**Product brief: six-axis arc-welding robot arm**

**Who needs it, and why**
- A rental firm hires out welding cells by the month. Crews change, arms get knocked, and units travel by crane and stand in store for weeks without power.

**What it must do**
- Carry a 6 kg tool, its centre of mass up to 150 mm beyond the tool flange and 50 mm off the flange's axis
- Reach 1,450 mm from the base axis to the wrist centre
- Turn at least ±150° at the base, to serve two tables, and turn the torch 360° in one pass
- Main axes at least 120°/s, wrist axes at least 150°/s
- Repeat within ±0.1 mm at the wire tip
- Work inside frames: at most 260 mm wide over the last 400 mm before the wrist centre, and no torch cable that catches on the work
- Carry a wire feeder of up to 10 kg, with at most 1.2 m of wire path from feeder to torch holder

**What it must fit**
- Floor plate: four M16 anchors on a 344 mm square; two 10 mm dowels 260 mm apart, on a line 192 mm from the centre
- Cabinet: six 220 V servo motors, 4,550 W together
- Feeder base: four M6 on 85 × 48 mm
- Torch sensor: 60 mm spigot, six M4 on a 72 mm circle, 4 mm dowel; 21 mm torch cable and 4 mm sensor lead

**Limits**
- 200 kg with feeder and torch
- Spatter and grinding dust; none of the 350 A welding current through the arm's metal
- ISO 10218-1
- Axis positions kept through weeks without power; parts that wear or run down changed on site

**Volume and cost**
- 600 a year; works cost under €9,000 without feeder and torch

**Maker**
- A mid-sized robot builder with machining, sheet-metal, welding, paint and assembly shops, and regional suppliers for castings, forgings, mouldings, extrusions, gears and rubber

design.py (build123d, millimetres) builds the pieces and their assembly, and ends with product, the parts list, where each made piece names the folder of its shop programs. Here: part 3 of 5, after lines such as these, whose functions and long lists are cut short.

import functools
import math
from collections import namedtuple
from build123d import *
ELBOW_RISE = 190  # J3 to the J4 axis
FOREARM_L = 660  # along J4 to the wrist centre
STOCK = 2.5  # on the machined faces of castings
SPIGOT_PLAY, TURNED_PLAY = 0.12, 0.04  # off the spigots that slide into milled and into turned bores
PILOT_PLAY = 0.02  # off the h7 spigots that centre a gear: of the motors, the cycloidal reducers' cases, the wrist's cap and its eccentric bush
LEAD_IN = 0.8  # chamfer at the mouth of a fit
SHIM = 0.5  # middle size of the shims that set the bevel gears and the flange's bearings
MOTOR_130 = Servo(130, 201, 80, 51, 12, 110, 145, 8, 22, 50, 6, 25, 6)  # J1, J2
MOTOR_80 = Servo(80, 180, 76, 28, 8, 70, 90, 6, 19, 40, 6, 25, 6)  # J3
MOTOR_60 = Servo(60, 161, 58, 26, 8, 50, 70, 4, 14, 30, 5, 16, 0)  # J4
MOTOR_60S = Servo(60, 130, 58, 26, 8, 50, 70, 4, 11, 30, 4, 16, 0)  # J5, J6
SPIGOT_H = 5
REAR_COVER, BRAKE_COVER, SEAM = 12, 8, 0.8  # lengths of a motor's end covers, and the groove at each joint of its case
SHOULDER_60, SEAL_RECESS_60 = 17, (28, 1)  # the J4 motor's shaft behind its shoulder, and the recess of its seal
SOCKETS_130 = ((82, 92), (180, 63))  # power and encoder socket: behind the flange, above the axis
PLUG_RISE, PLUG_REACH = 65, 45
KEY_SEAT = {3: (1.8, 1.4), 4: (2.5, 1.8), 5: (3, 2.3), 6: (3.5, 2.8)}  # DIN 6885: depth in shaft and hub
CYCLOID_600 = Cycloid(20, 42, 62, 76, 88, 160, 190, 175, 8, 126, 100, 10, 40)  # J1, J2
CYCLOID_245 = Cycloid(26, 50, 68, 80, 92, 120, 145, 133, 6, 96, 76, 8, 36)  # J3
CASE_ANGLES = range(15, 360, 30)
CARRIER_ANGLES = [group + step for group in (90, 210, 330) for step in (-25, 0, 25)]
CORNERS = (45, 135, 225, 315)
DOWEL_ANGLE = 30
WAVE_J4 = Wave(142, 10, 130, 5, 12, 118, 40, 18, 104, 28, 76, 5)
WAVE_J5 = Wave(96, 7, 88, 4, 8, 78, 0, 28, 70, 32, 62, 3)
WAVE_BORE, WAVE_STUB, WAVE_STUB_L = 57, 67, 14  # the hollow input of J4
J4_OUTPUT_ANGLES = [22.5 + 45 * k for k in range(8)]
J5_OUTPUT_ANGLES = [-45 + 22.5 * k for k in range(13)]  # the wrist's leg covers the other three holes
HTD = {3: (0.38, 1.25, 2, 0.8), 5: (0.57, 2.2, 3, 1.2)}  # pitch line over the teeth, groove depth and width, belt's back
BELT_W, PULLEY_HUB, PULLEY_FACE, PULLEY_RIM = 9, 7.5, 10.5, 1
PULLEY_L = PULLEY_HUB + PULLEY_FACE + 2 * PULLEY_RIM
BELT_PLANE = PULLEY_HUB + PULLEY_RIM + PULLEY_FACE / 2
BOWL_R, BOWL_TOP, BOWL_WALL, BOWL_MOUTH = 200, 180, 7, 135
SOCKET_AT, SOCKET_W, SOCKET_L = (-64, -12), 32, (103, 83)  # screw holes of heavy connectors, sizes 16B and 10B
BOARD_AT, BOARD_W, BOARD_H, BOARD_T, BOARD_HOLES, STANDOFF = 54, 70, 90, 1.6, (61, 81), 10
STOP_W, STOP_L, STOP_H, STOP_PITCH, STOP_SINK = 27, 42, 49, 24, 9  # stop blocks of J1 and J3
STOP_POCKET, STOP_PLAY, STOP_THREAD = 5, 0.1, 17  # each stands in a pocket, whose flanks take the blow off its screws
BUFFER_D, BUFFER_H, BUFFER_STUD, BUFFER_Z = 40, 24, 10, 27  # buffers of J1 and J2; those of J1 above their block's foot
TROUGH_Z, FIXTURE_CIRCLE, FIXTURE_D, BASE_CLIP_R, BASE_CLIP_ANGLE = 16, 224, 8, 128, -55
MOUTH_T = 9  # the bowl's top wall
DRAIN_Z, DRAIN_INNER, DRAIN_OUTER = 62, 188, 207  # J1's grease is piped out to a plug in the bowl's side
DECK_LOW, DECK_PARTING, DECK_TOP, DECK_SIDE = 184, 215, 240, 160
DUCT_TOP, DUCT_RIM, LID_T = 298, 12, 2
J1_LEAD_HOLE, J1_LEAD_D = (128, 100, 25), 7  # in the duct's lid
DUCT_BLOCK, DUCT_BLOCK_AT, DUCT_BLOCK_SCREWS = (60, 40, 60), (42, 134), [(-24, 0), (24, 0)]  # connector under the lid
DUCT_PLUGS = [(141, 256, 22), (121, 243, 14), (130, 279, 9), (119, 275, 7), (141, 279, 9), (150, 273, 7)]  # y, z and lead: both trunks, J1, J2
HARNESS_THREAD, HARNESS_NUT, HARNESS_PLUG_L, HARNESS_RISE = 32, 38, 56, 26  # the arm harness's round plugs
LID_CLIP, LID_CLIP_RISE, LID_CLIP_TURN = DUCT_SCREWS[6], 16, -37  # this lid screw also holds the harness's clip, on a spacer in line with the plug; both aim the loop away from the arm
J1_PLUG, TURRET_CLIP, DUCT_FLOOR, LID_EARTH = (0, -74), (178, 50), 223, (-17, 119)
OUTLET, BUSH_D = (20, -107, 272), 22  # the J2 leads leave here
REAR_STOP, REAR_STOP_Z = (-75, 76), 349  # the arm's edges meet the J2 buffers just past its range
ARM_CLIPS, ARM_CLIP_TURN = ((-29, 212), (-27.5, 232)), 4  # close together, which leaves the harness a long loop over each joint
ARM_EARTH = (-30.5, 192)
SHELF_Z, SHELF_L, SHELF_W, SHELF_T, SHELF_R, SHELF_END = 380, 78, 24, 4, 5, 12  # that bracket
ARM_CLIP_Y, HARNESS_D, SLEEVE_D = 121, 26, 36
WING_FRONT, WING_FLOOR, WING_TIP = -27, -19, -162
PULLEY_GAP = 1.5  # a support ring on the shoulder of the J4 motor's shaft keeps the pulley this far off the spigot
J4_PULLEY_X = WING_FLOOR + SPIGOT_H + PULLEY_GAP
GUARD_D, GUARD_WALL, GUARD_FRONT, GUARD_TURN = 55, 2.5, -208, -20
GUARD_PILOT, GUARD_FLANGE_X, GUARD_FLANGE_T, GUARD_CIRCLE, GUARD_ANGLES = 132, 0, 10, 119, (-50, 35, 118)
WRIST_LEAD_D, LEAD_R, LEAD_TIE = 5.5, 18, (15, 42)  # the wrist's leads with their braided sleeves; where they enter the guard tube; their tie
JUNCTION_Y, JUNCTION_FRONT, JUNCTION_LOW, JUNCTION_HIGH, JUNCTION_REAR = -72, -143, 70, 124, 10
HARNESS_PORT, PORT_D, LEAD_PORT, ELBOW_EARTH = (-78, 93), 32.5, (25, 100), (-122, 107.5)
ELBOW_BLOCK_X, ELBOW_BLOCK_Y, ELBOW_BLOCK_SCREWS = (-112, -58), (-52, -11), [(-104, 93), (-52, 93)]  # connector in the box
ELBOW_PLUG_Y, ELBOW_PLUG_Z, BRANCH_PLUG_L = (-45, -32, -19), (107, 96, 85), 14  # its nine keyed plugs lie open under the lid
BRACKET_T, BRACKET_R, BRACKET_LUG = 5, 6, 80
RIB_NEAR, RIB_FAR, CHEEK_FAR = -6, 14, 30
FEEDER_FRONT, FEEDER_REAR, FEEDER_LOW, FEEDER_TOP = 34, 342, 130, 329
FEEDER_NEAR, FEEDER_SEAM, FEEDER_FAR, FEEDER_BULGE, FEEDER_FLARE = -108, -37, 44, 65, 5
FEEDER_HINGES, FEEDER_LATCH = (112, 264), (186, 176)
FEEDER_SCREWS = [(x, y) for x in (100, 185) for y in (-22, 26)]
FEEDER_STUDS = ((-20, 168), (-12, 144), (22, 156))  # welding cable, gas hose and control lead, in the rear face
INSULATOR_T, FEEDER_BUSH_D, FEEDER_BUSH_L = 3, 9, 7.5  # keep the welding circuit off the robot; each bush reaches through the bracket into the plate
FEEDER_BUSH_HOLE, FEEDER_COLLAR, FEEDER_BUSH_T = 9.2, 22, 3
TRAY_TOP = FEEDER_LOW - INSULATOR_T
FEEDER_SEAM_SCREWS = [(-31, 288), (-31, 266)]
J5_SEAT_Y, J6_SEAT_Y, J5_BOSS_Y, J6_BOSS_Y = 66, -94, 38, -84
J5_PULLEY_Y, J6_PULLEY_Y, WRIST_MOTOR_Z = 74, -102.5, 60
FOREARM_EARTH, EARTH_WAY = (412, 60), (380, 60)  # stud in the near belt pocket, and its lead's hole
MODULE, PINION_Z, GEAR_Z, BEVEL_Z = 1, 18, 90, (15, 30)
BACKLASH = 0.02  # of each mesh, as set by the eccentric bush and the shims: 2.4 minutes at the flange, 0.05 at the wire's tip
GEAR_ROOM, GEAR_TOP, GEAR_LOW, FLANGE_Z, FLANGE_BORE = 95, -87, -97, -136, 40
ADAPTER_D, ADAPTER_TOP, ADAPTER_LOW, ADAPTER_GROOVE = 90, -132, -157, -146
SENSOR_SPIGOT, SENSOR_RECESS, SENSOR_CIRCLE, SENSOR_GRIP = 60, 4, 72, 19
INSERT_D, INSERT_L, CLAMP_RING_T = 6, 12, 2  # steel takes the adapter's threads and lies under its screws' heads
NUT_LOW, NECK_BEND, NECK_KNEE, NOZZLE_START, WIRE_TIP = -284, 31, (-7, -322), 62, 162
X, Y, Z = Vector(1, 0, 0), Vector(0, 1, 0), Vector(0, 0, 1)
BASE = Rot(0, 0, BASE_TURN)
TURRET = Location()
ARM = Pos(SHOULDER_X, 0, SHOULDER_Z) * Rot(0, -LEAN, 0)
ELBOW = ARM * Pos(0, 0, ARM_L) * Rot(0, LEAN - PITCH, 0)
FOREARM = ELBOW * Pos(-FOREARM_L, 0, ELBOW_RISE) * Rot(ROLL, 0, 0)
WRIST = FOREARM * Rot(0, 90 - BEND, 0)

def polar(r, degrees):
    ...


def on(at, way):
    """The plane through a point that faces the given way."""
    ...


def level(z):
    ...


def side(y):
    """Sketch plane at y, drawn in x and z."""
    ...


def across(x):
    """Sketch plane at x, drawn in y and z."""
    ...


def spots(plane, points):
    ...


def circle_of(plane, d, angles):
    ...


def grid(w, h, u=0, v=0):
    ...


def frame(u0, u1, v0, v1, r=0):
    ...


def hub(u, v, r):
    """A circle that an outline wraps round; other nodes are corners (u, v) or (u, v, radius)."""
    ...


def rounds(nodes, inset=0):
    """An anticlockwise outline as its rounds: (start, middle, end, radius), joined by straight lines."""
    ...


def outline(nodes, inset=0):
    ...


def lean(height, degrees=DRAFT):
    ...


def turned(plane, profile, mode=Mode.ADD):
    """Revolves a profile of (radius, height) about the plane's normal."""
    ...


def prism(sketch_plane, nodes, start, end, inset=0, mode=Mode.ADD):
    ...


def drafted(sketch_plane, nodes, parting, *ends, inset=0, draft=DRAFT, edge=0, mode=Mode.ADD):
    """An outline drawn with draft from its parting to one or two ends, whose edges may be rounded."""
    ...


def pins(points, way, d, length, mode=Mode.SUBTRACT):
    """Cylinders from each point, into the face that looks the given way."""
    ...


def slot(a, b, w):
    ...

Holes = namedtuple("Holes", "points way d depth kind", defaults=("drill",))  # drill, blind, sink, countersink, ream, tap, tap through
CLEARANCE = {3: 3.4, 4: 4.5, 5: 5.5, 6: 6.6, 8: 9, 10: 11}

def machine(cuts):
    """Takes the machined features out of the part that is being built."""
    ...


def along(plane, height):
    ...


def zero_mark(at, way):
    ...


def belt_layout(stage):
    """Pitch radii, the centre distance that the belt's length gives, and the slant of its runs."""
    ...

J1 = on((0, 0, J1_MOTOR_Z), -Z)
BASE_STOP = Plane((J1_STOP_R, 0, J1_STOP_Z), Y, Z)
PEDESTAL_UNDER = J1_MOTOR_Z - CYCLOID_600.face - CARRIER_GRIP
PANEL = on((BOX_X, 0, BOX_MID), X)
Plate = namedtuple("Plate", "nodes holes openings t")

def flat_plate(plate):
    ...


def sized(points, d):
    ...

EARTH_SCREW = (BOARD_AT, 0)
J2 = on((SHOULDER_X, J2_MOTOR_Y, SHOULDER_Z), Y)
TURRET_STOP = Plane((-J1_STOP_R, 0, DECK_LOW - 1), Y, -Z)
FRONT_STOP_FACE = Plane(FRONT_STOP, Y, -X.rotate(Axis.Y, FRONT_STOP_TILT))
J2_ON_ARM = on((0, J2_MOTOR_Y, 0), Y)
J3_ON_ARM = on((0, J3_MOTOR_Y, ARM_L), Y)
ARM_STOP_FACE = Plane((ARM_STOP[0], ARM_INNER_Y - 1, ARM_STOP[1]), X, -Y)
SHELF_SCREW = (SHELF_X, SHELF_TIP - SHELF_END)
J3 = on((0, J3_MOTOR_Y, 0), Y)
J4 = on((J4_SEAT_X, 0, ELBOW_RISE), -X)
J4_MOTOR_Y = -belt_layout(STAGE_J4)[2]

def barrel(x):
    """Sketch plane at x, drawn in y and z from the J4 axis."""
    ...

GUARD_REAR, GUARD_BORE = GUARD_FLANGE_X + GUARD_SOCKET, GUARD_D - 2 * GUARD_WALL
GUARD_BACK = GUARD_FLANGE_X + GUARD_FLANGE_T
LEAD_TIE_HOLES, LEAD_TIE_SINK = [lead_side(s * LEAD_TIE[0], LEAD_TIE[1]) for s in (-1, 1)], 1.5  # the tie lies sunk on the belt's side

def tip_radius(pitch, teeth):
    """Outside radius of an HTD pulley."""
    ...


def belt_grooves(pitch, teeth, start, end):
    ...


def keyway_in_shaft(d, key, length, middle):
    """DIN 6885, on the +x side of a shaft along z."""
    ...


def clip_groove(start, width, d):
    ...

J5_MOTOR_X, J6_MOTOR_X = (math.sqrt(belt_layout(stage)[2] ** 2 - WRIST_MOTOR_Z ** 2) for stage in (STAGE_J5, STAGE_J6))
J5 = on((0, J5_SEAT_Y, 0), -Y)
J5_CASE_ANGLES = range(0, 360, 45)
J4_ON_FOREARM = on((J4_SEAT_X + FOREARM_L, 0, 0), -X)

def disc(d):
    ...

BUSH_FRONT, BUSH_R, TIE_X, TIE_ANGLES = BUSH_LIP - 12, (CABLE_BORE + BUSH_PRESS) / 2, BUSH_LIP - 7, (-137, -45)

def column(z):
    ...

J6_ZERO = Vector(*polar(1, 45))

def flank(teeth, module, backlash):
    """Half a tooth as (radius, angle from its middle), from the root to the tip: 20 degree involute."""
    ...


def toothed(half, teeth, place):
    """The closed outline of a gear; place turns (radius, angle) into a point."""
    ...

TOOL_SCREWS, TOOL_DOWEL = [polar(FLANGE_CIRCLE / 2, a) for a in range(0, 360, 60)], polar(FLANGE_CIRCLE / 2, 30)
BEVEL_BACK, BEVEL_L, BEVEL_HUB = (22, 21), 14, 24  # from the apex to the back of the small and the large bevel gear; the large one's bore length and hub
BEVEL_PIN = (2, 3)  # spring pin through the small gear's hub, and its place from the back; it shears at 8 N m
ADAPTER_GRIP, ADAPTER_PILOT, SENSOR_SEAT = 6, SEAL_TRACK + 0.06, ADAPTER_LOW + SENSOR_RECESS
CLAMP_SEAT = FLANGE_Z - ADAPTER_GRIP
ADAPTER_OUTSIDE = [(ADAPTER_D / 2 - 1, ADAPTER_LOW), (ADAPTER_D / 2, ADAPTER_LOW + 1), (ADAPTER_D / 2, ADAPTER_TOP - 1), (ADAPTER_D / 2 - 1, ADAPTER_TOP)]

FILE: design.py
ADAPTER_INSIDE = [(ADAPTER_PILOT / 2 + 0.5, ADAPTER_TOP), (ADAPTER_PILOT / 2, ADAPTER_TOP - 0.5), (ADAPTER_PILOT / 2, FLANGE_Z), (19, FLANGE_Z), (19, CLAMP_SEAT),
                  (SENSOR_SPIGOT / 2, CLAMP_SEAT), (SENSOR_SPIGOT / 2, ADAPTER_LOW + LEAD_IN), (SENSOR_SPIGOT / 2 + LEAD_IN, ADAPTER_LOW)]
ADAPTER_RING = (ADAPTER_GROOVE, 1.5, ADAPTER_D - 2)
SENSOR_SCREWS, SENSOR_DOWEL = [polar(SENSOR_CIRCLE / 2, a) for a in range(30, 360, 60)], polar(SENSOR_CIRCLE / 2, 180)
ADAPTER_CUTS = {
    "screw holes": Holes(spots(level(CLAMP_SEAT), TOOL_SCREWS), -Z, CLEARANCE[4], ADAPTER_GRIP),
    "flange dowel": Holes(spots(level(CLAMP_SEAT), [TOOL_DOWEL]), -Z, 4.02, ADAPTER_GRIP + 0.5, "ream"),
    "insert threads": Holes(spots(level(ADAPTER_LOW), SENSOR_SCREWS), -Z, INSERT_D, INSERT_L + 2, "tap"),
    "sensor dowel": Holes(spots(level(ADAPTER_LOW), [SENSOR_DOWEL]), -Z, 4, 6.5, "ream"),
}
ADAPTER_HOLES = {"J6 zero mark": zero_mark(ADAPTER_D / 2 * J6_ZERO + (ADAPTER_TOP - 6) * Z, J6_ZERO)}


def make_torch_adapter():
    with BuildPart() as adapter:
        turned(Plane.XY, ADAPTER_OUTSIDE + ADAPTER_INSIDE)
        clip_groove(*ADAPTER_RING)
        machine(ADAPTER_CUTS | ADAPTER_HOLES)
    return adapter.part


CLAMP_RING = Plate(disc(SENSOR_SPIGOT - 1), [*sized(TOOL_SCREWS, CLEARANCE[4]), (0, 0, FLANGE_BORE + 1)], [], CLAMP_RING_T)


def make_clamp_ring():  # one washer for the adapter's six screws
    return flat_plate(CLAMP_RING)


# ================================================================ standard parts
CAP_HEAD = {3: (5.5, 2.5), 4: (7, 3), 5: (8.5, 4), 6: (10, 5), 8: (13, 6), 10: (16, 8)}  # ISO 4762: head and key


def hexagon(z, flats, depth, mode=Mode.SUBTRACT):
    with BuildSketch(level(z), mode=Mode.PRIVATE) as six:
        RegularPolygon(flats / 2, 6, major_radius=False)
    extrude(six.sketch, amount=-depth, mode=mode)


def revolved(profile):
    with BuildPart() as piece:
        turned(Plane.XY, profile)
    return piece.part


@functools.cache
def make_screw(d, length):
    head, key = CAP_HEAD[d]
    with BuildPart() as screw:
        turned(Plane.XY, [(0, -length), (d / 2, -length), (d / 2, 0), (head / 2, 0), (head / 2, 0.9 * d), (head / 2 - 0.1 * d, d), (0, d)])
        hexagon(d, key, 0.55 * d)
    return screw.part


@functools.cache
def make_set_screw(d, length):
    with BuildPart() as screw:
        turned(Plane.XY, [(0, -length), (0.38 * d, -length), (d / 2, 0.12 * d - length), (d / 2, 0), (0, 0)])
        hexagon(0, d / 2, 0.39 * length)
    return screw.part

def make_nut():
    with BuildPart() as nut:
        hexagon(4.7, 8, 4.7, Mode.ADD)
        turned(Plane.XY, [(2.5, 0), (4, 0), (4.7, 0.55), (4.7, 4.15), (4, 4.7), (2.5, 4.7)], Mode.INTERSECT)
    return nut.part


@functools.cache
def make_washer(bore, outside, thickness):
    return revolved(frame(bore / 2, outside / 2, 0, thickness))


@functools.cache
def make_dowel(d, length):
    return revolved([(0, 0), (d / 2 - 0.3, 0), (d / 2, 0.6), (d / 2, length - 0.6), (d / 2 - 0.3, length), (0, length)])


@functools.cache
def make_key(size, length):
    with BuildPart() as key:
        prism(level, slot(((size - length) / 2, 0), ((length - size) / 2, 0), size), 0, size)
        chamfer(key.edges().filter_by(Plane.XY), 0.3 if size > 4 else 0.2)
    return key.part


@functools.cache
def make_grease_plug():
    with BuildPart() as plug:
        turned(Plane.XY, [(0, -8), (5, -8), (5, 0), (7, 0), (7, 3), (0, 3)])
        hexagon(3, 5, 5)
    return plug.part


@functools.cache
def make_standoff():
    with BuildPart() as standoff:
        with BuildSketch():
            RegularPolygon(2.75, 6, major_radius=False, rotation=30)
        extrude(amount=STANDOFF)
        turned(Plane.XY, [(0, 0), (2.8, 0), (3.25, 0.45), (3.25, STANDOFF - 0.45), (2.8, STANDOFF), (0, STANDOFF)], Mode.INTERSECT)
        turned(Plane.XY, [(0, -5), (1.2, -5), (1.5, -4.7), (1.5, -0.75), (1.18, -0.75), (1.18, 0), (0, 0)])
        pins([Z * STANDOFF], Z, 3, 6)
    return standoff.part


@functools.cache
def make_thread_insert():
    r = INSERT_D / 2
    with BuildPart() as insert:
        turned(Plane.XY, [(2, -INSERT_L), (r - 0.5, -INSERT_L), (r, 0.5 - INSERT_L), (r, 0), (2, 0)])
        prism(level, frame(-r - 1, r + 1, -0.5, 0.5), -1, 0, mode=Mode.SUBTRACT)
    return insert.part


O_CORD, O_DEPTH, O_WIDTH = 2, 1.5, 2.7


@functools.cache
def make_o_ring(bore):
    with BuildPart() as ring:
        Torus((bore + O_CORD) / 2, O_CORD / 2)
    return ring.part


def o_ring_groove(d, z):
    turned(Plane.XY, frame(d / 2 - O_DEPTH, d / 2 + 1, z - O_WIDTH / 2, z + O_WIDTH / 2), Mode.SUBTRACT)


@functools.cache
def make_inner_ring(bore, outside, width):
    return revolved(frame(bore / 2, bore / 2 + 0.158 * (outside - bore), 0, width))


@functools.cache
def make_outer_ring(bore, outside, width):
    """With its balls and seals."""
    land, lip = bore / 2 + 0.158 * (outside - bore) + 0.05, outside / 2 - 0.158 * (outside - bore)
    return revolved([(land, 0.3), (lip, 0.3), (lip, 0), (outside / 2, 0), (outside / 2, width), (lip, width), (lip, width - 0.3), (land, width - 0.3)])


@functools.cache
def make_circlip(groove, thickness, back, lug):
    with BuildPart() as clip:
        with BuildSketch():
            with Locations((0, 0.2 * back)):
                Circle(groove / 2 + 0.8 * back)
            Rectangle(2.5 * lug, groove / 2 + lug, align=(Align.CENTER, Align.MAX))
            Circle(groove / 2 + lug, mode=Mode.INTERSECT)
            Circle(groove / 2, mode=Mode.SUBTRACT)
            Rectangle(0.7 * lug, groove, align=(Align.CENTER, Align.MAX), mode=Mode.SUBTRACT)
            with Locations(*[(s * 0.8 * lug, -math.sqrt((groove / 2 + 0.55 * lug) ** 2 - (0.8 * lug) ** 2)) for s in (-1, 1)]):
                Circle(0.2 * lug, mode=Mode.SUBTRACT)
        extrude(amount=thickness)
    return clip.part


def make_shaft_seal(shaft, bore, width):
    r, rim = shaft / 2, bore / 2
    return revolved([(r + 1.8, 0), (rim - 0.5, 0), (rim, 0.8), (rim, width), (rim - 2, width), (rim - 2, 2.2), (r + 2.4, 2.2), (r + 2.8, width - 0.4), (r + 1.8, width - 0.4), (r, width - 2.2), (r + 1.6, 2.2)])


def make_sealing_cap():
    return revolved([(14, -7), (15.5, -7), (16, -6), (16, 0), (0, 0), (0, -2), (14, -2)])


def make_grommet():
    """Its skin closes round the lead."""
    r = J1_LEAD_D / 2
    return revolved([(9.5, -2), (15.5, -2), (15.5, 0), (12.5, 0), (12.5, LID_T), (15.5, LID_T), (15.5, LID_T + 2), (r, LID_T + 2), (r, LID_T + 1), (9.5, LID_T + 1)])


def make_edge_trim():
    """Round the bowl's mouth, where the trunks pass."""
    r, low = BOWL_MOUTH, BOWL_TOP - MOUTH_T
    return revolved([(r - 2, low - 2, 3), (r + 6, low - 2), (r + 6, low), (r, low), (r, BOWL_TOP), (r + 6, BOWL_TOP), (r + 6, BOWL_TOP + 2), (r - 2, BOWL_TOP + 2, 3)])


@functools.cache
def make_buffer():
    return revolved([(0, -BUFFER_STUD), (4, -BUFFER_STUD), (4, 0), (BUFFER_D / 2, 0), (BUFFER_D / 2, 3), (BUFFER_D / 2 - 3, BUFFER_H, 6), (0, BUFFER_H)])


def fitting_stud(length):
    """The taper thread M10x1, hexagon and body of a push-in fitting."""
    turned(Plane.XY, [(0, -8), (5, -8), (5, 1), (6.5, 1), (6.5, length), (0, length)])
    hexagon(7, 14, 6, Mode.ADD)


def make_drain_elbow():
    drop = PEDESTAL_UNDER - DRAIN_Z
    with BuildPart() as elbow:
        fitting_stud(drop + 7)
        pins([Vector(20, 0, drop)], X, 12, 20, Mode.ADD)
        pins([Vector(20, 0, drop)], X, 6, 22)
        pins([-8 * Z], -Z, 6, drop + 10)
    return elbow.part


def make_drain_fitting():
    with BuildPart() as fitting:
        fitting_stud(22)
        pins([22 * Z], Z, 6, 30)
    return fitting.part


@functools.cache
def make_feeder_bush():
    return revolved([(3.1, -FEEDER_BUSH_L), (FEEDER_BUSH_D / 2 - 0.3, -FEEDER_BUSH_L), (FEEDER_BUSH_D / 2, 0.3 - FEEDER_BUSH_L), (FEEDER_BUSH_D / 2, 0), (FEEDER_COLLAR / 2, 0), (FEEDER_COLLAR / 2, FEEDER_BUSH_T), (3.1, FEEDER_BUSH_T)])


def make_spring_pin():
    r = BEVEL_PIN[0] / 2
    with BuildPart() as pin:
        turned(Plane.XY, [(0.6 * r, -6), (r - 0.2, -6), (r, -5.6), (r, 5.6), (r - 0.2, 6), (0.6 * r, 6)])
        prism(level, frame(0, r, -0.1, 0.1), -6, 6, mode=Mode.SUBTRACT)
    return pin.part


@functools.cache
def make_cable_bush():
    r, bore = BUSH_D / 2, BUSH_D / 2 - 2.5
    return revolved([(bore, -12), (r - 1, -12), (r + 0.8, -7.5), (r + 0.8, -6.3), (r, -6.3), (r, 0), (r + 1.5, 0), (r + 1.5, 3, 1), (r, 4), (r - 1, 12), (bore, 12)])


def make_cable_tie():
    """Through the guard bush's two holes, and round the leads that lie between them."""
    outer, inner, width = GUARD_D / 2, GUARD_BORE / 2 - WRIST_LEAD_D, 2.5
    with BuildPart() as tie:
        for r in (outer, inner - 1):
            section = side(0) * outline(frame(r, r + 1, TIE_X - width / 2, TIE_X + width / 2))
            revolve(section.rotate(Axis.Z, TIE_ANGLES[0]), Axis.Z, TIE_ANGLES[1] - TIE_ANGLES[0])
        with Locations(level(TIE_X)):
            with PolarLocations((outer + inner) / 2, 2, TIE_ANGLES[0], TIE_ANGLES[1] - TIE_ANGLES[0], endpoint=True):
                Box(outer - inner + 1.9, 1, width)
            with PolarLocations(outer - GUARD_WALL - 2.2, 1, TIE_ANGLES[1] + 4):
                Box(4, 3.5, 4.5)
    return tie.part


def make_lead_tie():
    """Through the guard flange's two holes, and over the leads that lie between them."""
    (half, depth), width = LEAD_TIE, 2.5
    loop = frame(-half - 0.5, half + 0.5, GUARD_FLANGE_X + LEAD_TIE_SINK - 1, GUARD_BACK + WRIST_LEAD_D + 2.4)
    with BuildPart() as tie:
        prism(side, loop, -depth - width / 2, width / 2 - depth)
        prism(side, loop, -depth - width, width - depth, inset=1, mode=Mode.SUBTRACT)
        prism(side, frame(half, half + 4, GUARD_BACK + 2, GUARD_BACK + 6), -depth - 2, 2 - depth)
    return tie.part


def make_shim():
    return revolved(frame(36, 38.9, -SHIM, 0))


def make_pulley_spacer():
    return revolved(frame(MOTOR_60.shaft / 2 + 0.05, 10, 0, PULLEY_GAP))


def make_clip_spacer():
    return revolved(frame(2.65, 6, 0, LID_CLIP_RISE))


def make_bevel_shim():
    return revolved(frame(5.05, 8, 0, SHIM))


def clip_centre(d):
    return Vector(d / 2 + 11, 0, d / 2 + 1.5)


@functools.cache
def make_cable_clip(d):
    centre = clip_centre(d)
    with BuildPart() as clip:
        pins([centre + 7.5 * Y], Y, d + 3, 15, Mode.ADD)
        prism(side, frame(-8, centre.X, 0, 2), -7.5, 7.5)
        pins([centre + 7.5 * Y], Y, d, 15)
        pins([2 * Z], Z, CLEARANCE[6], 2)
    return clip.part


def make_ring_terminal():
    with BuildPart() as terminal:
        prism(level, [hub(0, 0, 4.8), (13, -2.5), (13, 2.5)], 0, 0.8)
        pins([Vector(21, 0, 2.8)], X, 5.6, 10, Mode.ADD)
        pins([Z], Z, 5.3, 1)
    return terminal.part


SOCKET_FLANGE, SOCKET_BACK = 4, -16


@functools.cache
def make_heavy_socket(length, columns, rows):
    half = length / 2
    with BuildPart() as socket:
        prism(level, frame(-21.5, 21.5, -half - 5, half + 5, 4), 0, SOCKET_FLANGE)
        prism(level, frame(-21.5, 21.5, 5 - half, half - 5, 5), SOCKET_FLANGE, 29)
        prism(level, frame(-17, 17, 10.5 - half, half - 10.5, 2), SOCKET_BACK, 0)
        prism(level, frame(-18, 18, 8.5 - half, half - 8.5, 3), 20, 29, mode=Mode.SUBTRACT)
        with Locations(level(20)):
            with GridLocations(28 / columns, (length - 27) / rows, columns, rows):
                Hole(1.5, 8)
        pins(spots(level(SOCKET_FLANGE), grid(SOCKET_W, length)), Z, CLEARANCE[4], SOCKET_FLANGE)
        for way in (Y, -Y):  # for the hood's lever
            pins([(half - 1.5) * way + 18 * Z], way, 8, 6, Mode.ADD)
    return socket.part


HARNESS_GAP, HARNESS_GRIP = 4, 10  # from the wall to a harness plug's nut; its thread


def harness_socket(at, way, length):
    """The keyed round socket that stands out through lid or wall."""
    pins([at + (HARNESS_GAP + HARNESS_GRIP) * way], way, HARNESS_THREAD, length + HARNESS_GAP + HARNESS_GRIP, Mode.ADD)


def make_duct_connector():  # where the harness branches to J1 and J2; its plugs are mated while the lid is lifted
    with BuildPart() as block:
        prism(level, frame(-DUCT_BLOCK[0] / 2, DUCT_BLOCK[0] / 2, -DUCT_BLOCK[1] / 2, DUCT_BLOCK[1] / 2, 2), -DUCT_BLOCK[2], 0)
        pins(spots(Plane.XY, DUCT_BLOCK_SCREWS), Z, 4, 10)
        harness_socket(LID_T * Z, Z, LID_T)
        for y, z, d in DUCT_PLUGS:
            pins([Vector(DUCT_BLOCK[0] / 2 + BRANCH_PLUG_L, y - DUCT_BLOCK_AT[1], z - DUCT_TOP)], X, d + 1.5, BRANCH_PLUG_L + 2, Mode.ADD)
    return block.part


def make_elbow_connector():  # where it branches to J3, J4, J5 and J6
    (x, z), back = HARNESS_PORT, ELBOW_BLOCK_Y[1]
    with BuildPart() as block:
        prism(side, frame(*ELBOW_BLOCK_X, z - 15, z + 20, 2), *ELBOW_BLOCK_Y)
        prism(side, frame(x, ELBOW_BLOCK_SCREWS[1][0] + 5, z - 6, z + 6, 2), back - 2, back)
        pins(spots(side(RIB_FAR - 6), ELBOW_BLOCK_SCREWS), Y, 9, RIB_FAR - 6 - back, Mode.ADD)
        pins(spots(side(RIB_FAR - 6), ELBOW_BLOCK_SCREWS), Y, 4, 10)
        harness_socket(Vector(x, RIB_FAR, z), Y, RIB_FAR - back)
        for y in ELBOW_PLUG_Y:
            for height in ELBOW_PLUG_Z:
                prism(across, frame(y - 5, y + 5, height - 4.5, height + 4.5, 1), ELBOW_BLOCK_X[1], ELBOW_BLOCK_X[1] + BRANCH_PLUG_L)
    return block.part


def harness_nut(height):
    r, thread = HARNESS_NUT / 2, HARNESS_THREAD / 2
    turned(Plane.XY, [(thread, 0), (r, 0), (r, 12), (r - 2, 14), (r - 2, height), (0, height), (0, HARNESS_GRIP), (thread, HARNESS_GRIP)])


def harness_clamp(plane, start):
    r = HARNESS_NUT / 2 - 2.5
    turned(plane, [(0, start), (r, start), (r, HARNESS_PLUG_L - 18), (r + 1.5, HARNESS_PLUG_L - 17), (r + 1.5, HARNESS_PLUG_L - 3), (r - 1, HARNESS_PLUG_L), (0, HARNESS_PLUG_L)])


def make_harness_plug():
    with BuildPart() as plug:
        harness_nut(20)
        harness_clamp(Plane.XY, 20)
    return plug.part


def make_angled_harness_plug():
    with BuildPart() as plug:
        harness_nut(HARNESS_RISE + 18)
        harness_clamp(on((0, 0, HARNESS_RISE + 1), X), 0)
    return plug.part


# ================================================================ servo motors: flange on z = 0, shaft up, plugs toward +y
def motor_zones(motor):
    """Ends of the stator, of the brake and of the case."""
    case = motor.cap_l - motor.length
    return -motor.flange - 6, 0.66 * case, 0.95 * case, case


def motor_section(motor, z0, z1, less=0, flute=0):
    """A length of the square case; flutes down its corners let the key reach the screws."""
    with BuildSketch(level(z0), mode=Mode.PRIVATE) as section:
        Rectangle(motor.frame - less, motor.frame - less)
        Circle(motor.circle / 2 + 1.25 * motor.screw, mode=Mode.INTERSECT)
        if flute:
            with PolarLocations(motor.circle / 2 + 10, 4, 45):
                SlotCenterToCenter(20, 2 * flute, mode=Mode.SUBTRACT)
    extrude(section.sketch, amount=z1 - z0)


def screw_heads(plane, points, d):
    """Socket heads of a bought unit's own screws, on a face that looks toward -z."""
    head, key = CAP_HEAD[d]
    pins(spots(plane.offset(-d), points), -Z, head, d, Mode.ADD)
    with BuildSketch(plane.offset(-d), mode=Mode.PRIVATE) as sockets:
        with Locations(*points):
            RegularPolygon(key / 2, 6, major_radius=False)
    extrude(sockets.sketch, amount=0.55 * d, mode=Mode.SUBTRACT)


def outlets(motor):
    """Where the power and the encoder lead leave a small motor, heading toward its flange."""
    case = motor_zones(motor)[3]
    return Vector(-14, motor.frame / 2 + 4.5, case + 26), Vector(-1, motor.frame / 2 + 4.5, case - 4)


def outlet_block(at):
    """A keyed plug, latched in its socket on the motor."""
    prism(level, frame(at.X - 6, at.X + 6, at.Y - 10, at.Y + 4.5, 2), at.Z - 16, at.Z)


def round_socket(behind, top, foot):
    drafted(side, frame(-21, 21, -behind - 21, -behind + 21, 3), foot, top, draft=5)
    pins([Vector(0, top + 10, -behind)], Y, 25, 10, Mode.ADD)


def motor_key(motor):
    return keyway_in_shaft(motor.shaft, motor.key, motor.key_l, motor.shaft_l - motor.key_l / 2 - 4)


@functools.cache
def make_motor_case(motor):
    front, middle, back, case = motor_zones(motor)
    half, brake = 0.485 * motor.frame, case + REAR_COVER + BRAKE_COVER
    with BuildPart() as piece:
        motor_section(motor, -motor.flange, 0)
        pins(circle_of(Plane.XY, motor.circle, CORNERS), Z, CLEARANCE[motor.screw], motor.flange)
        motor_section(motor, case + REAR_COVER, -motor.flange, motor.frame - 2 * half, 1.3 * motor.screw)
        motor_section(motor, case, case + REAR_COVER, 0.02 * motor.frame, 1.2 * motor.screw)
        with BuildSketch(*[level(z) for z in (case + REAR_COVER, brake, front)], mode=Mode.PRIVATE) as seams:
            Rectangle(motor.frame, motor.frame)
            Rectangle(2 * (half - SEAM), 2 * (half - SEAM), mode=Mode.SUBTRACT)
        extrude(seams.sketch, amount=SEAM, mode=Mode.SUBTRACT)
        r = (motor.spigot - PILOT_PLAY) / 2
        turned(Plane.XY, [(0, 0), (r, 0), (r, SPIGOT_H - 0.5), (r - 0.5, SPIGOT_H), (0, SPIGOT_H)])
        if motor.end_screw:
            o_ring_groove(motor.spigot, SPIGOT_H / 2)
        if motor is MOTOR_130:
            for s in (-1, 1):  # cooling ribs
                for y in (-39, -32, -25, -18, 18, 25, 32, 39):
                    prism(level, frame(s * half - 2, s * half + 2, y - 2, y + 2), brake, front, mode=Mode.SUBTRACT)
            behind, top = SOCKETS_130[0]
            round_socket(behind, top, motor.frame / 2 - 4)
            prism(across, [(half - 1, -behind), (top - 1, -behind), (top - 1, 18 - behind), (half - 1, 36 - behind)], -18, 18)  # the socket's housing slopes toward the flange
            screw_heads(level(case), grid(100, 64), 4)
        else:
            for u, v in (*grid(2 * half, 0.36 * motor.frame), *grid(0.36 * motor.frame, 2 * half)):  # two grooves down each side
                prism(level, frame(u - SEAM, u + SEAM, v - SEAM, v + SEAM), brake, front, mode=Mode.SUBTRACT)
            outlet_block(outlets(motor)[0])
        if motor is MOTOR_60:
            pins([Z * SPIGOT_H], Z, SHOULDER_60 + 0.1, SPIGOT_H - front)
            pins([Z * SPIGOT_H], Z, *SEAL_RECESS_60)
        turned(Plane.XY, [(0, case), (motor.shaft / 2 + 0.05, case), (motor.shaft / 2 + 0.05, back), (0.38 * motor.frame, back), (0.38 * motor.frame, front), (motor.shaft / 2 + 0.05, front), (motor.shaft / 2 + 0.05, SPIGOT_H), (0, SPIGOT_H)], Mode.SUBTRACT)
    return piece.part


@functools.cache
def make_motor_stator(motor):
    front, middle, _, _ = motor_zones(motor)
    return revolved(frame(0.22 * motor.frame + 0.5, 0.38 * motor.frame, middle + 2, front))


@functools.cache
def make_motor_brake(motor):
    _, middle, back, _ = motor_zones(motor)
    return revolved(frame(motor.shaft / 2 + 2, 0.36 * motor.frame, back, middle - 4))


@functools.cache
def make_motor_rotor(motor):
    front, middle, _, case = motor_zones(motor)
    r, magnets = motor.shaft / 2, 0.22 * motor.frame
    with BuildPart() as rotor:
        turned(Plane.XY, [(0, case - 12), (r, case - 12), (r, middle - 3.9), (magnets, middle - 3.9), (magnets, front - 0.1), (r, front - 0.1), (r, motor.shaft_l - 0.5), (r - 0.5, motor.shaft_l), (0, motor.shaft_l)])
        if motor is MOTOR_60:
            pins([Z * SPIGOT_H], Z, SHOULDER_60, SPIGOT_H - front + 1, Mode.ADD)
        machine({"keyway": motor_key(motor)})
        if motor.end_screw:
            pins([Z * motor.shaft_l], Z, motor.end_screw, 16)
    return rotor.part


@functools.cache
def make_motor_encoder(motor):
    case = motor_zones(motor)[3]
    with BuildPart() as cap:
        if motor is MOTOR_130:
            turned(Plane.XY, [(0, -motor.length), (motor.cap / 2, -motor.length, 5), (motor.cap / 2, case), (0, case)])
            prism(level, frame(-motor.cap / 2, motor.cap / 2, -motor.cap / 2 + 3, motor.cap / 2 - 3, 12), case - 12, case)
            for y in range(-24, 25, 8):
                prism(level, frame(-motor.cap / 2, motor.cap / 2, y - 2, y + 2), 9 - motor.length, case - 12)
            round_socket(*SOCKETS_130[1], 20)
            pins([-motor.length * Z], -Z, motor.cap - 16, 1)  # a rim stands round the end face
            face, corners = case - 12, grid(motor.cap - 12, motor.cap - 18)
        else:
            a, b = motor.cap / 2 - 1, 0.24 * motor.cap
            drafted(level, [(b, -a, 4), (a, -b, 4), (a, b, 4), (b, a, 4), (-b, a, 4), (-a, b, 4), (-a, -b, 4), (-b, -a, 4)], case, -motor.length, edge=2)
            outlet_block(outlets(motor)[1])
            face, corners = -motor.length, grid(a + b - 5, a + b - 5)
        pins(spots(level(face), corners), -Z, 8, 4)
        screw_heads(level(face + 4), corners, 3)
        pins([Z * case], Z, motor.shaft + 1, 13)
    return cap.part


@functools.cache
def make_angled_plug():
    with BuildPart() as plug:
        ribs = [p for z in (4, 14, 24) for p in ((15, z), (17, z + 1), (17, z + 6), (15, z + 7))]
        turned(Plane.XY, [(12.5, 0), (15, 0), *ribs, (15, 36), (13, 38), (13, PLUG_RISE - 15), (0, PLUG_RISE - 15), (0, 10), (12.5, 10)])
        revolve(level(PLUG_RISE - 15) * Face(Wire.make_circle(13)), Axis((15, 0, PLUG_RISE - 15), Y), 90)
        turned(on((0, 0, PLUG_RISE), X), [(0, 15), (13, 15), (13, 20), (15.5, 21), (15.5, 34), (12, 35), (12, PLUG_REACH), (0, PLUG_REACH)])
    return plug.part


# ================================================================ reducers, along z from the motor's flange or their own seat
FACE_RING = 60  # O-ring in a carrier's face


@functools.cache
def make_cycloid_case(gear):
    body, bore = (gear.body - PILOT_PLAY) / 2, (gear.carrier - SPIGOT_PLAY) / 2 + 0.05
    with BuildPart() as case:
        turned(Plane.XY, [(bore, gear.start), (body - 1, gear.start), (body, gear.start + 1), (body, gear.seat), (gear.flange / 2, gear.seat), (gear.flange / 2, gear.head), (body, gear.head), (body, gear.end),
                          (bore, gear.end), (bore, gear.end - 8), (bore + 6, gear.end - 8), (bore + 6, gear.start + 8), (bore, gear.start + 8)])
        o_ring_groove(gear.body, gear.seat - 8)
        pins(circle_of(level(gear.head), gear.circle, CASE_ANGLES), Z, CLEARANCE[gear.screw], gear.head - gear.seat)
    return case.part


@functools.cache
def make_cycloid_carrier(gear):
    r = (gear.carrier - SPIGOT_PLAY) / 2
    with BuildPart() as carrier:
        turned(Plane.XY, [(gear.bore / 2, gear.start), (r, gear.start), (r, gear.start + 8.05), (r + 6, gear.start + 8.05), (r + 6, gear.end - 8.05), (r, gear.end - 8.05), (r, gear.face - 1), (r - 1, gear.face), (gear.bore / 2, gear.face)])
        turned(Plane.XY, frame((FACE_RING + O_CORD - O_WIDTH) / 2, (FACE_RING + O_CORD + O_WIDTH) / 2, gear.face - O_DEPTH, gear.face), Mode.SUBTRACT)
        pins(circle_of(level(gear.face), gear.carrier_circle, CARRIER_ANGLES), Z, gear.carrier_screw, 18)
        pins(circle_of(level(gear.face), gear.carrier_circle, [DOWEL_ANGLE]), Z, 6.02, 9)
    return carrier.part


def hub_keyway(bore, key, start, end):
    prism(level, frame(0, bore / 2 + KEY_SEAT[key][1], -key / 2, key / 2), start, end, mode=Mode.SUBTRACT)


INPUT_STEM = 28


@functools.cache
def make_cycloid_input(gear, motor):
    r, end = motor.shaft / 2, motor.shaft_l + INPUT_STEM
    with BuildPart() as pinion:
        turned(Plane.XY, [(r, 8), (gear.bore / 2 - 1, 8), (gear.bore / 2 - 1, motor.shaft_l + 6), (9, motor.shaft_l + 10), (9, end - 12), (11, end - 12), (11, end), (3.3, end), (3.3, motor.shaft_l), (r, motor.shaft_l)])
        hub_keyway(motor.shaft, motor.key, 8, motor.shaft_l - 2)
    return pinion.part


def wave_output(wave, bore, cup, angles, dowel):
    """The output ring of the crossed roller bearing, with the flexspline's cup."""
    r, cup_r = (wave.output - SPIGOT_PLAY) / 2, wave.output / 2 - 6
    with BuildPart() as output:
        turned(Plane.XY, [(cup_r - 1, cup), (cup_r, cup), (cup_r, wave.face - 18), (r + 2, wave.face - 18), (r + 2, wave.front - 3), (r, wave.front - 3), (r, wave.face - 0.5), (r - 0.5, wave.face),
                          (bore / 2, wave.face), (bore / 2, wave.face - 16), (cup_r - 1, wave.face - 16)])
        pins(circle_of(level(wave.face), wave.output_circle, angles), Z, wave.output_screw, 2.6 * wave.output_screw)
        pins(circle_of(level(wave.face), wave.output_circle, [dowel[0]]), Z, dowel[1] + 0.02, 7)
    return output.part


def wave_case(wave, flange_z, shaft, cup, angles):
    """The rigid spline and the bearing's outer ring."""
    r, body, back = (wave.output - SPIGOT_PLAY) / 2 + 0.05, (wave.body - SPIGOT_PLAY) / 2, min(-wave.back, flange_z)
    with BuildPart() as case:
        turned(Plane.XY, [(shaft / 2 + 0.05, back), (body, back), (body, wave.front), (r, wave.front), (r, wave.front - 2.95), (r + 2, wave.front - 2.95), (r + 2, wave.face - 18.05), (r - 5.5, wave.face - 18.05), (r - 5.5, cup - 1), (shaft / 2 + 0.05, cup - 1)])
        turned(Plane.XY, frame(body - 1, wave.flange / 2, flange_z, flange_z + wave.flange_t))
        pins(circle_of(level(flange_z + wave.flange_t), wave.circle, angles), Z, CLEARANCE[wave.screw], wave.flange_t)
    return case.part


def make_j4_reducer_case():
    return wave_case(WAVE_J4, 0, WAVE_STUB, -26, CASE_ANGLES)


def make_j4_reducer_output():
    return wave_output(WAVE_J4, WAVE_BORE + 3, -26, J4_OUTPUT_ANGLES, (0, 5))


def make_j4_wave_generator():
    r, back = WAVE_J4.output / 2 - 7.5, -WAVE_J4.back - WAVE_STUB_L
    return revolved([(WAVE_BORE / 2, back), (WAVE_STUB / 2 - 0.5, back), (WAVE_STUB / 2, back + 0.5), (WAVE_STUB / 2, -26.9), (r, -26.9), (r, -12), (WAVE_STUB / 2, -12), (WAVE_STUB / 2, 11.9), (WAVE_BORE / 2, 11.9)])


def make_j5_reducer_case():
    return wave_case(WAVE_J5, -WAVE_J5.flange_t, 10, 1, J5_CASE_ANGLES)


def make_j5_reducer_output():
    return wave_output(WAVE_J5, 4, 1, J5_OUTPUT_ANGLES, (270, 4))


J5_KEY = keyway_in_shaft(10, 3, 16, J5_SEAT_Y - J5_PULLEY_Y - PULLEY_L / 2)


def make_j5_wave_generator():
    r, end = WAVE_J5.output / 2 - 7.5, J5_SEAT_Y - J5_PULLEY_Y - PULLEY_L
    with BuildPart() as generator:
        turned(Plane.XY, [(0, end), (4.5, end), (5, end + 0.5), (5, 0.1), (r, 0.1), (r, 9), (5, 9), (5, 15.9), (0, 15.9)])
        machine({"keyway": J5_KEY})
    return generator.part


# ================================================================ pulleys, belts and bevel gears
def pulley_screw(bore):
    return on((0, bore / 2 + 6, PULLEY_HUB / 2), Y)


@functools.cache
def make_pulley(pitch, teeth, bore, key, flanged=True):
    """Only the motor's pulley has flanges, so that a slackened belt slides off the other."""
    tip, rim = tip_radius(pitch, teeth), PULLEY_RIM * flanged
    face = PULLEY_HUB + rim, PULLEY_L - rim
    with BuildPart() as pulley:
        turned(Plane.XY, frame(bore / 2, tip, *face))
        belt_grooves(pitch, teeth, *face)
        turned(Plane.XY, frame(bore / 2, bore / 2 + 6, 0, PULLEY_HUB))
        for z in (PULLEY_HUB, face[1]) if flanged else ():
            turned(Plane.XY, frame(bore / 2, tip + 3, z, z + PULLEY_RIM))
        hub_keyway(bore, key, 0, PULLEY_L)
        pins([pulley_screw(bore).origin], Y, 4, 7)
    return pulley.part


def make_belt(stage):
    """Driven pulley at the origin, the motor's on +x; the teeth are drawn on the free runs."""
    r1, r2, centres, slant = belt_layout(stage)
    land, depth, width, back = HTD[stage.pitch]
    loop = [hub(0, 0, r1 - land), hub(centres, 0, r2 - land)]
    wraps, edges = rounds(loop), []
    for (start, middle, end, _), following in zip(wraps, wraps[::-1]):
        run = Vector(following[0]) - Vector(end)
        way, points = run.normalized(), [Vector(end)]
        edges.append(Edge.make_three_point_arc(start, middle, end))
        for k in range(int((run.length - 30) / stage.pitch) + 1):
            tooth = Vector(end) + way * (15 + k * stage.pitch)
            edges += [Edge.make_line(points[-1], tooth - way * width / 2), Edge.make_three_point_arc(tooth - way * width / 2, tooth + Z.cross(way) * 0.9 * depth, tooth + way * width / 2)]
            points.append(tooth + way * width / 2)
        edges.append(Edge.make_line(points[-1], following[0]))
    with BuildPart() as belt:
        extrude(Face(outline(loop, -back).outer_wire(), [Wire(edges)]), amount=BELT_W, dir=Z)
    return belt.part


def bevel_teeth(teeth, mate):
    """Straight teeth, 5 wide, with the cone's apex at the origin and the gear's back toward +z."""
    cone, length = math.atan2(teeth, mate), MODULE * math.hypot(teeth, mate) / 2
    virtual, toe = teeth / math.cos(cone), 1 - 5 / length

    def heel(height):
        return length * math.sin(cone) + height * math.cos(cone), length * math.cos(cone) - height * math.sin(cone)

    half = [(heel(r - virtual * MODULE / 2), a / math.cos(cone)) for r, a in flank(virtual, MODULE, BACKLASH / 2)]
    (r0, z0), (r1, z1) = heel(-2.2 * MODULE), heel(1.3 * MODULE)
    loft([Face(toothed([(r / z, a) for (r, z), a in half], teeth, lambda r, a: Vector(*polar(r * h, a), h))) for h in (0.9 * toe * z1, z0 + 1)], ruled=True)
    turned(Plane.XY, [(0, toe * z0), (toe * r0, toe * z0), (toe * r1, toe * z1), (r1, z1), (r0, z0), (0, z0)], Mode.INTERSECT)
    return z0


BEVEL_PIN_AT = on((0, 0, BEVEL_BACK[0] - BEVEL_PIN[1]), X)


def make_small_bevel():
    with BuildPart() as gear:
        back = bevel_teeth(*BEVEL_Z)
        pins([Z * BEVEL_BACK[0]], Z, 13, BEVEL_BACK[0] - back, Mode.ADD)
        pins([Z * BEVEL_BACK[0]], Z, 6, BEVEL_BACK[0])
        pins([BEVEL_PIN_AT.origin + 7 * X], X, BEVEL_PIN[0], 14)
    return gear.part


def make_large_bevel():
    with BuildPart() as gear:
        back, end = bevel_teeth(*BEVEL_Z[::-1]), BEVEL_BACK[1]
        turned(Plane.XY, [(0, back), (BEVEL_HUB / 2, back), (BEVEL_HUB / 2, end - 0.5), (6.75, end - 0.5), (6.75, end), (0, end)])
        pins([Z * end], Z, 10, end)
        pins([Z * (end - BEVEL_L)], Z, 17.4, end)
        hub_keyway(10, 3, 0, end)
    return gear.part


# ================================================================ wire feeder, drawn on the elbow
WIRE_INLET = Vector(FEEDER_REAR + 14, 0, ELBOW_RISE)
TORCH_SOCKET = Vector(FEEDER_FRONT - 5, 0, ELBOW_RISE)  # takes the torch cable's power pin and the sensor lead's two contacts
STUD_END, FEEDER_SHOULDER = FEEDER_REAR + 12, FEEDER_TOP - 24
FEEDER_SIDE = Plane((0, FEEDER_NEAR, FEEDER_SHOULDER), X, -Y).rotated((-FEEDER_FLARE, 0, 0))  # the lid flares toward its lower edge
FEEDER_HEM = FEEDER_NEAR - lean(FEEDER_SHOULDER - FEEDER_LOW - 1, FEEDER_FLARE)


def make_feeder_case():
    section = [(FEEDER_SEAM, FEEDER_LOW), (FEEDER_FAR, FEEDER_LOW), (FEEDER_FAR, FEEDER_TOP), (FEEDER_SEAM, FEEDER_TOP)]
    with BuildPart() as case:
        prism(across, section, FEEDER_FRONT, FEEDER_REAR)
        prism(across, [(FEEDER_FAR - 1, 232), (FEEDER_BULGE, 244), (FEEDER_BULGE, FEEDER_TOP - 28), (FEEDER_FAR, FEEDER_TOP), (FEEDER_FAR - 1, FEEDER_TOP)], FEEDER_FRONT, 170)  # over the feed motor
        prism(side, frame(FEEDER_FRONT + 2, FEEDER_REAR - 2, FEEDER_LOW + 10, FEEDER_TOP - 2), FEEDER_SEAM, FEEDER_FAR - 2, mode=Mode.SUBTRACT)
        pins(spots(level(FEEDER_LOW), FEEDER_SCREWS), -Z, 6, 10)
        pins(spots(across(STUD_END), FEEDER_STUDS), X, 20, STUD_END - FEEDER_REAR, Mode.ADD)
        pins([TORCH_SOCKET], -X, 32, FEEDER_FRONT - TORCH_SOCKET.X, Mode.ADD)
        pins(spots(across(FEEDER_FRONT - 2), FEEDER_SEAM_SCREWS), -X, 6, 2, Mode.ADD)
        pins([WIRE_INLET], X, 18, 14, Mode.ADD)
        pins([WIRE_INLET], X, 3, FEEDER_REAR)
        for x in FEEDER_HINGES:
            prism(level, frame(x - 25, x + 25, FEEDER_SEAM - 22, FEEDER_SEAM + 22, 4), FEEDER_TOP, FEEDER_TOP + 7)
            pins([Vector(x + 25, FEEDER_SEAM, FEEDER_TOP + 8)], X, 13, 50, Mode.ADD)
            pins(spots(level(FEEDER_TOP + 7), grid(30, 28, x, FEEDER_SEAM)), Z, 7, 2)
    return case.part


def make_feeder_lid():
    section = [(FEEDER_HEM, FEEDER_LOW + 1), (FEEDER_SEAM, FEEDER_LOW + 1), (FEEDER_SEAM, FEEDER_TOP), (FEEDER_NEAR + 34, FEEDER_TOP, 3), (FEEDER_NEAR, FEEDER_SHOULDER, 3)]
    with BuildPart() as lid:
        prism(across, section, FEEDER_FRONT, FEEDER_REAR)
        prism(across, section, FEEDER_FRONT + 1.5, FEEDER_REAR - 1.5, inset=1.5, mode=Mode.SUBTRACT)
        prism(side, frame(FEEDER_FRONT + 1.5, FEEDER_REAR - 1.5, FEEDER_LOW + 2.5, FEEDER_TOP - 1.5), FEEDER_SEAM - 2, FEEDER_SEAM, mode=Mode.SUBTRACT)
    return lid.part


def make_feeder_drive():
    rolls = grid(50, 40, FEEDER_FRONT + 110, ELBOW_RISE)
    with BuildPart() as drive:
        prism(side, frame(FEEDER_FRONT + 30, FEEDER_FRONT + 190, ELBOW_RISE - 44, ELBOW_RISE + 60, 8), 10, FEEDER_FAR - 2)
        pins(spots(side(-8), rolls), -Y, 39, 16, Mode.ADD)
        pins(spots(side(-12), rolls), -Y, 12, 22, Mode.ADD)
        pins([Vector(FEEDER_FRONT + 70, 10, FEEDER_TOP - 8)], Z, 60, 90, Mode.ADD)
    return drive.part


def make_feeder_latch():
    with BuildPart() as latch:
        prism(level, frame(-12, 12, -24, 24, 2), 0, 2)
        prism(level, frame(-8, 8, -12, 10, 2), 0.5, 2, mode=Mode.SUBTRACT)
        prism(level, frame(-8, 8, 10, 20, 1), 2, 4)
    return latch.part


def make_feeder_vent():
    with BuildPart() as vent:
        prism(side, frame(80, 250, FEEDER_LOW - 9, FEEDER_LOW + 1), FEEDER_HEM + 3, FEEDER_HEM + 5)
        with BuildSketch(side(FEEDER_HEM + 3)):
            with Locations((165, FEEDER_LOW - 4)):
                with GridLocations(16, 1, 10, 1):
                    SlotOverall(11, 5)
        extrude(amount=-2, mode=Mode.SUBTRACT)
    return vent.part


# ================================================================ collision sensor and torch, drawn on the flange
SENSOR_SEAM, SENSOR_LOW, BOOT_LOW, HOLDER_TOP, HOLDER_LOW = -201, -219, -238, -196, -261
SENSOR_WAY = 7.6
NECK_END = Plane(origin=(NECK_KNEE[0], 0, NECK_KNEE[1]), x_dir=Y, z_dir=(math.sin(math.radians(NECK_BEND)), 0, -math.cos(math.radians(NECK_BEND))))

def make_sensor_body():
    r, top = (SENSOR_SPIGOT - TURNED_PLAY) / 2, SENSOR_SEAT - 0.5
    with BuildPart() as sensor:
        turned(Plane.XY, [(19, top), (19, -184), (40, -184), (40, SENSOR_SEAM), (47.5, SENSOR_SEAM), (48, SENSOR_SEAM + 0.5), (48, -180, 3), (41, -167, 3), (41, ADAPTER_LOW), (r, ADAPTER_LOW), (r, top - 0.5), (r - 0.5, top)])
        pins(spots(level(ADAPTER_LOW), SENSOR_SCREWS), Z, CLEARANCE[4], SENSOR_GRIP)
        pins(spots(level(ADAPTER_LOW - SENSOR_GRIP), SENSOR_SCREWS), Z, SENSOR_WAY, 10)
        pins(spots(level(ADAPTER_LOW), [SENSOR_DOWEL]), Z, 4.02, 7)
    return sensor.part


def make_sensor_ring():
    with BuildPart() as ring:
        turned(Plane.XY, [(24, SENSOR_LOW), (48, SENSOR_LOW, 1.5), (48, SENSOR_SEAM - 0.5), (47.5, SENSOR_SEAM), (40, SENSOR_SEAM), (40, SENSOR_LOW + 9), (24, SENSOR_LOW + 9)])
        pins(spots(level(SENSOR_LOW), SENSOR_SCREWS), -Z, SENSOR_WAY, 9)  # the screws and their key go in here
    return ring.part


def make_sensor_boot():
    return revolved([(20, BOOT_LOW), (27, BOOT_LOW), (30, BOOT_LOW + 4, 2), (26, BOOT_LOW + 8, 1), (32, BOOT_LOW + 12, 2), (28, SENSOR_LOW - 3, 1), (31.5, SENSOR_LOW), (24, SENSOR_LOW), (20, BOOT_LOW + 5)])


def make_torch_holder():
    return revolved([(0, HOLDER_LOW - 12), (12, HOLDER_LOW - 12), (12, HOLDER_LOW), (17, HOLDER_LOW), (17, -256), (22, -256, 1), (22, -249, 1), (19, -249), (19, -247), (26, -247, 1), (26, BOOT_LOW, 1), (20, BOOT_LOW),
                     (20, SENSOR_LOW + 9), (31.5, SENSOR_LOW + 9), (31.5, SENSOR_SEAM - 1), (15, SENSOR_SEAM - 1), (15, HOLDER_TOP), (0, HOLDER_TOP)])


def make_torch_nut():
    with BuildPart() as nut:
        turned(Plane.XY, [(0, NUT_LOW), (16.5, NUT_LOW, 1), (16.5, HOLDER_LOW, 1), (12, HOLDER_LOW), (12, HOLDER_LOW - 13), (0, HOLDER_LOW - 13)])
        pins(circle_of(level(NUT_LOW + 10), 33, [-100]), Vector(*polar(1, -100)), 6, 3)
    return nut.part


def make_torch_neck():
    with BuildPart() as neck:
        with BuildLine() as path:
            FilletPolyline((-3, 0, NUT_LOW), (-3, 0, NUT_LOW - 8), NECK_END.origin, along(NECK_END, NOZZLE_START), radius=45)
        sweep(level(NUT_LOW) * Pos(-3, 0) * Face(Wire.make_circle(9)), path.wire())
    return neck.part


def on_neck(profile):
    with BuildPart() as piece:
        turned(NECK_END.offset(NOZZLE_START), profile)
    return piece.part


def make_nozzle_seat():
    return on_neck([(0, 0), (10, 0), (10, 18), (8.5, 18), (8.5, 40), (4, 46), (4, 78), (2.5, 84), (0.6, 84), (0.6, WIRE_TIP - NOZZLE_START), (0, WIRE_TIP - NOZZLE_START)])


def make_gas_nozzle():
    return on_neck([(8.5, 18), (10.5, 18), (10.5, 62), (8, 84), (6.5, 84), (8.5, 62)])


# ================================================================ places
def seat(link, at, way):
    return link * on(at, way).location


def seats(link, points, way):
    return [seat(link, p, way) for p in points]


def facing(link, plane, up):
    """A motor on its plane, with its plugs toward up."""
    return link * Plane(plane.origin, up.cross(plane.z_dir), plane.z_dir).location


def heading(place, way=Z):
    return (place * Pos(way)).position - place.position


def numbers(vector):
    return [round(v, 4) for v in vector]


def spot(link, *point):
    return numbers((link * Pos(*point)).position)


MOTOR_AT = {
    "J1": facing(TURRET, J1, X),
    "J2": facing(TURRET, J2, Z),
    "J3": facing(ELBOW, J3, -X),
    "J4": facing(ELBOW, on((WING_FLOOR, J4_MOTOR_Y, ELBOW_RISE), X), -Z),
    "J5": facing(FOREARM, on((J5_MOTOR_X, J5_SEAT_Y, WRIST_MOTOR_Z), Y), -Z),
    "J6": facing(FOREARM, on((J6_MOTOR_X, J6_SEAT_Y, WRIST_MOTOR_Z), -Y), -Z),
}
MOTOR_OF = {"J1": MOTOR_130, "J2": MOTOR_130, "J3": MOTOR_80, "J4": MOTOR_60, "J5": MOTOR_60S, "J6": MOTOR_60S}
MOTOR_ON = {"J1": "turret", "J2": "turret", "J3": "elbow", "J4": "elbow", "J5": "forearm", "J6": "forearm"}
GEAR_OF = {"J1": CYCLOID_600, "J2": CYCLOID_600, "J3": CYCLOID_245}
CASE_AT = {"J1": TURRET * J1.location, "J2": TURRET * J2.location, "J3": ELBOW * J3.location, "J4": ELBOW * J4.location, "J5": FOREARM * J5.location}
OUTPUT_AT = {"J1": BASE * J1.location, "J2": ARM * J2_ON_ARM.location, "J3": ARM * J3_ON_ARM.location, "J4": FOREARM * J4_ON_FOREARM.location, "J5": WRIST * J5.location}
CARRIER_ON = {"J1": "base", "J2": "arm", "J3": "arm"}
PULLEY_AT = {"J4": MOTOR_AT["J4"] * Pos(0, 0, J4_PULLEY_X + PULLEY_L - WING_FLOOR) * Rot(180, 0, 0), "J5": MOTOR_AT["J5"] * Pos(0, 0, J5_PULLEY_Y - J5_SEAT_Y), "J6": MOTOR_AT["J6"] * Pos(0, 0, J6_SEAT_Y - J6_PULLEY_Y)}
PLUG_AT = [MOTOR_AT[j] * Plane((0, top, -behind), way, Y).location for j, way in (("J1", X), ("J2", -X)) for behind, top in SOCKETS_130]
PANEL_AT = BASE * PANEL.location * Rot(0, 0, 180)  # the sockets lie on the side away from the trunks' clip, which gives their service loops room
STOP_AT = [link * face.offset(-STOP_POCKET).location for link, face in ((BASE, BASE_STOP), (TURRET, TURRET_STOP), (ARM, ARM_STOP_FACE))]
BUFFER_AT = [*(seat(STOP_AT[0], way * STOP_W / 2 + BUFFER_Z * Z, way) for way in (X, -X)), TURRET * Pos(*REAR_STOP, REAR_STOP_Z), TURRET * FRONT_STOP_FACE.location]
DRAIN_AT = [BASE * Plane((0, 0, PEDESTAL_UNDER), Y, -Z).location, seat(BASE, (0, DRAIN_INNER, DRAIN_Z), -Y)]
LID_CLIP_AT = TURRET * Pos(*LID_CLIP, DUCT_TOP + LID_T + LID_CLIP_RISE) * Rot(0, 0, LID_CLIP_TURN + 90)
CLIP_AT = [at * Rot(0, 0, ARM_CLIP_TURN) for at in seats(ARM, spots(side(ARM_CLIP_Y), ARM_CLIPS), Y)]
SLEEVE_CLIP_AT = ARM * Pos(*SHELF_SCREW, SHELF_Z)
J1_CLIP_AT = [BASE * Rot(0, 0, BASE_CLIP_ANGLE) * Pos(BASE_CLIP_R, 0, TROUGH_Z), TURRET * Pos(*TURRET_CLIP, DUCT_FLOOR) * Rot(0, 0, 180)]
EARTH_AT = [seat(PANEL_AT, (*EARTH_SCREW, 0), -Z) * Rot(0, 0, 180), seat(TURRET, (*LID_EARTH, DUCT_TOP), -Z),
            seat(ELBOW, (ELBOW_EARTH[0], RIB_FAR - 6, ELBOW_EARTH[1]), -Y) * Rot(0, 0, -90), seat(FOREARM, (FOREARM_EARTH[0], J6_SEAT_Y - STOCK, FOREARM_EARTH[1]), -Y) * Rot(0, 0, 180),
            TURRET * Pos(*LID_EARTH, DUCT_TOP + LID_T) * Rot(0, 0, 180), ARM * Plane((ARM_EARTH[0], ARM_CLIP_Y, ARM_EARTH[1]), -Z, Y).location]
BUSH_AT = [seat(TURRET, (OUTLET[0] + lean(OUTLET[2] - DECK_TOP), *OUTLET[1:]), -X), seat(ELBOW, (LEAD_PORT[0], JUNCTION_Y, LEAD_PORT[1]), -Y)]
HARNESS_AT = [TURRET * Pos(*DUCT_BLOCK_AT, DUCT_TOP + LID_T + HARNESS_GAP) * Rot(0, 0, 180 + LID_CLIP_TURN), seat(ELBOW, (HARNESS_PORT[0], RIB_FAR + HARNESS_GAP, HARNESS_PORT[1]), Y)]
FEEDER_BUSH_AT = seats(ELBOW, spots(level(TRAY_TOP - BRACKET_T), FEEDER_SCREWS), -Z)
J4_AXIS = ELBOW * barrel(0).location
GUARD_AT = J4_AXIS * Rot(0, 0, GUARD_TURN)
GUARD_BUSH_AT = GUARD_AT * Pos(0, 0, -FOREARM_L)
J4_PLATE_AT = ELBOW * barrel(WING_FLOOR).location * Pos(J4_MOTOR_Y, 0)
J5_PULLEY_AT = FOREARM * on((0, J5_PULLEY_Y, 0), Y).location
PINION_AT = WRIST * Pos(column(0)) * Rot(0, 0, 90)
INPUT_AT = WRIST * Plane((0, 0, 0), Z, Y).location
CARTRIDGE_AT = seat(WRIST, (0, 0, 0), Y)
J6_PULLEY_AT = WRIST * Plane((0, J6_PULLEY_Y, 0), Z, -Y).location
SMALL_BEVEL_AT = WRIST * Plane(column(0), Z, -Y).location
LARGE_BEVEL_AT = WRIST * Plane(column(0), Y, -Z).location
BELT_AT = {
    "J4": ELBOW * Plane((J4_PULLEY_X + PULLEY_L - BELT_PLANE - BELT_W / 2, 0, ELBOW_RISE), -Y, X).location,
    "J5": FOREARM * Plane((0, J5_PULLEY_Y + BELT_PLANE - BELT_W / 2, 0), (J5_MOTOR_X, 0, WRIST_MOTOR_Z), Y).location,
    "J6": FOREARM * Plane((0, J6_PULLEY_Y - BELT_PLANE + BELT_W / 2, 0), (J6_MOTOR_X, 0, WRIST_MOTOR_Z), -Y).location,
}

# ---------------------------------------------------------------- screws, keys, dowels and rings, set by set
# Socket screws are class 12.9. Screws and set screws go in with medium thread locker, except the earth screws, whose faces stay bare.
Fixing = namedtuple("Fixing", "piece body places")
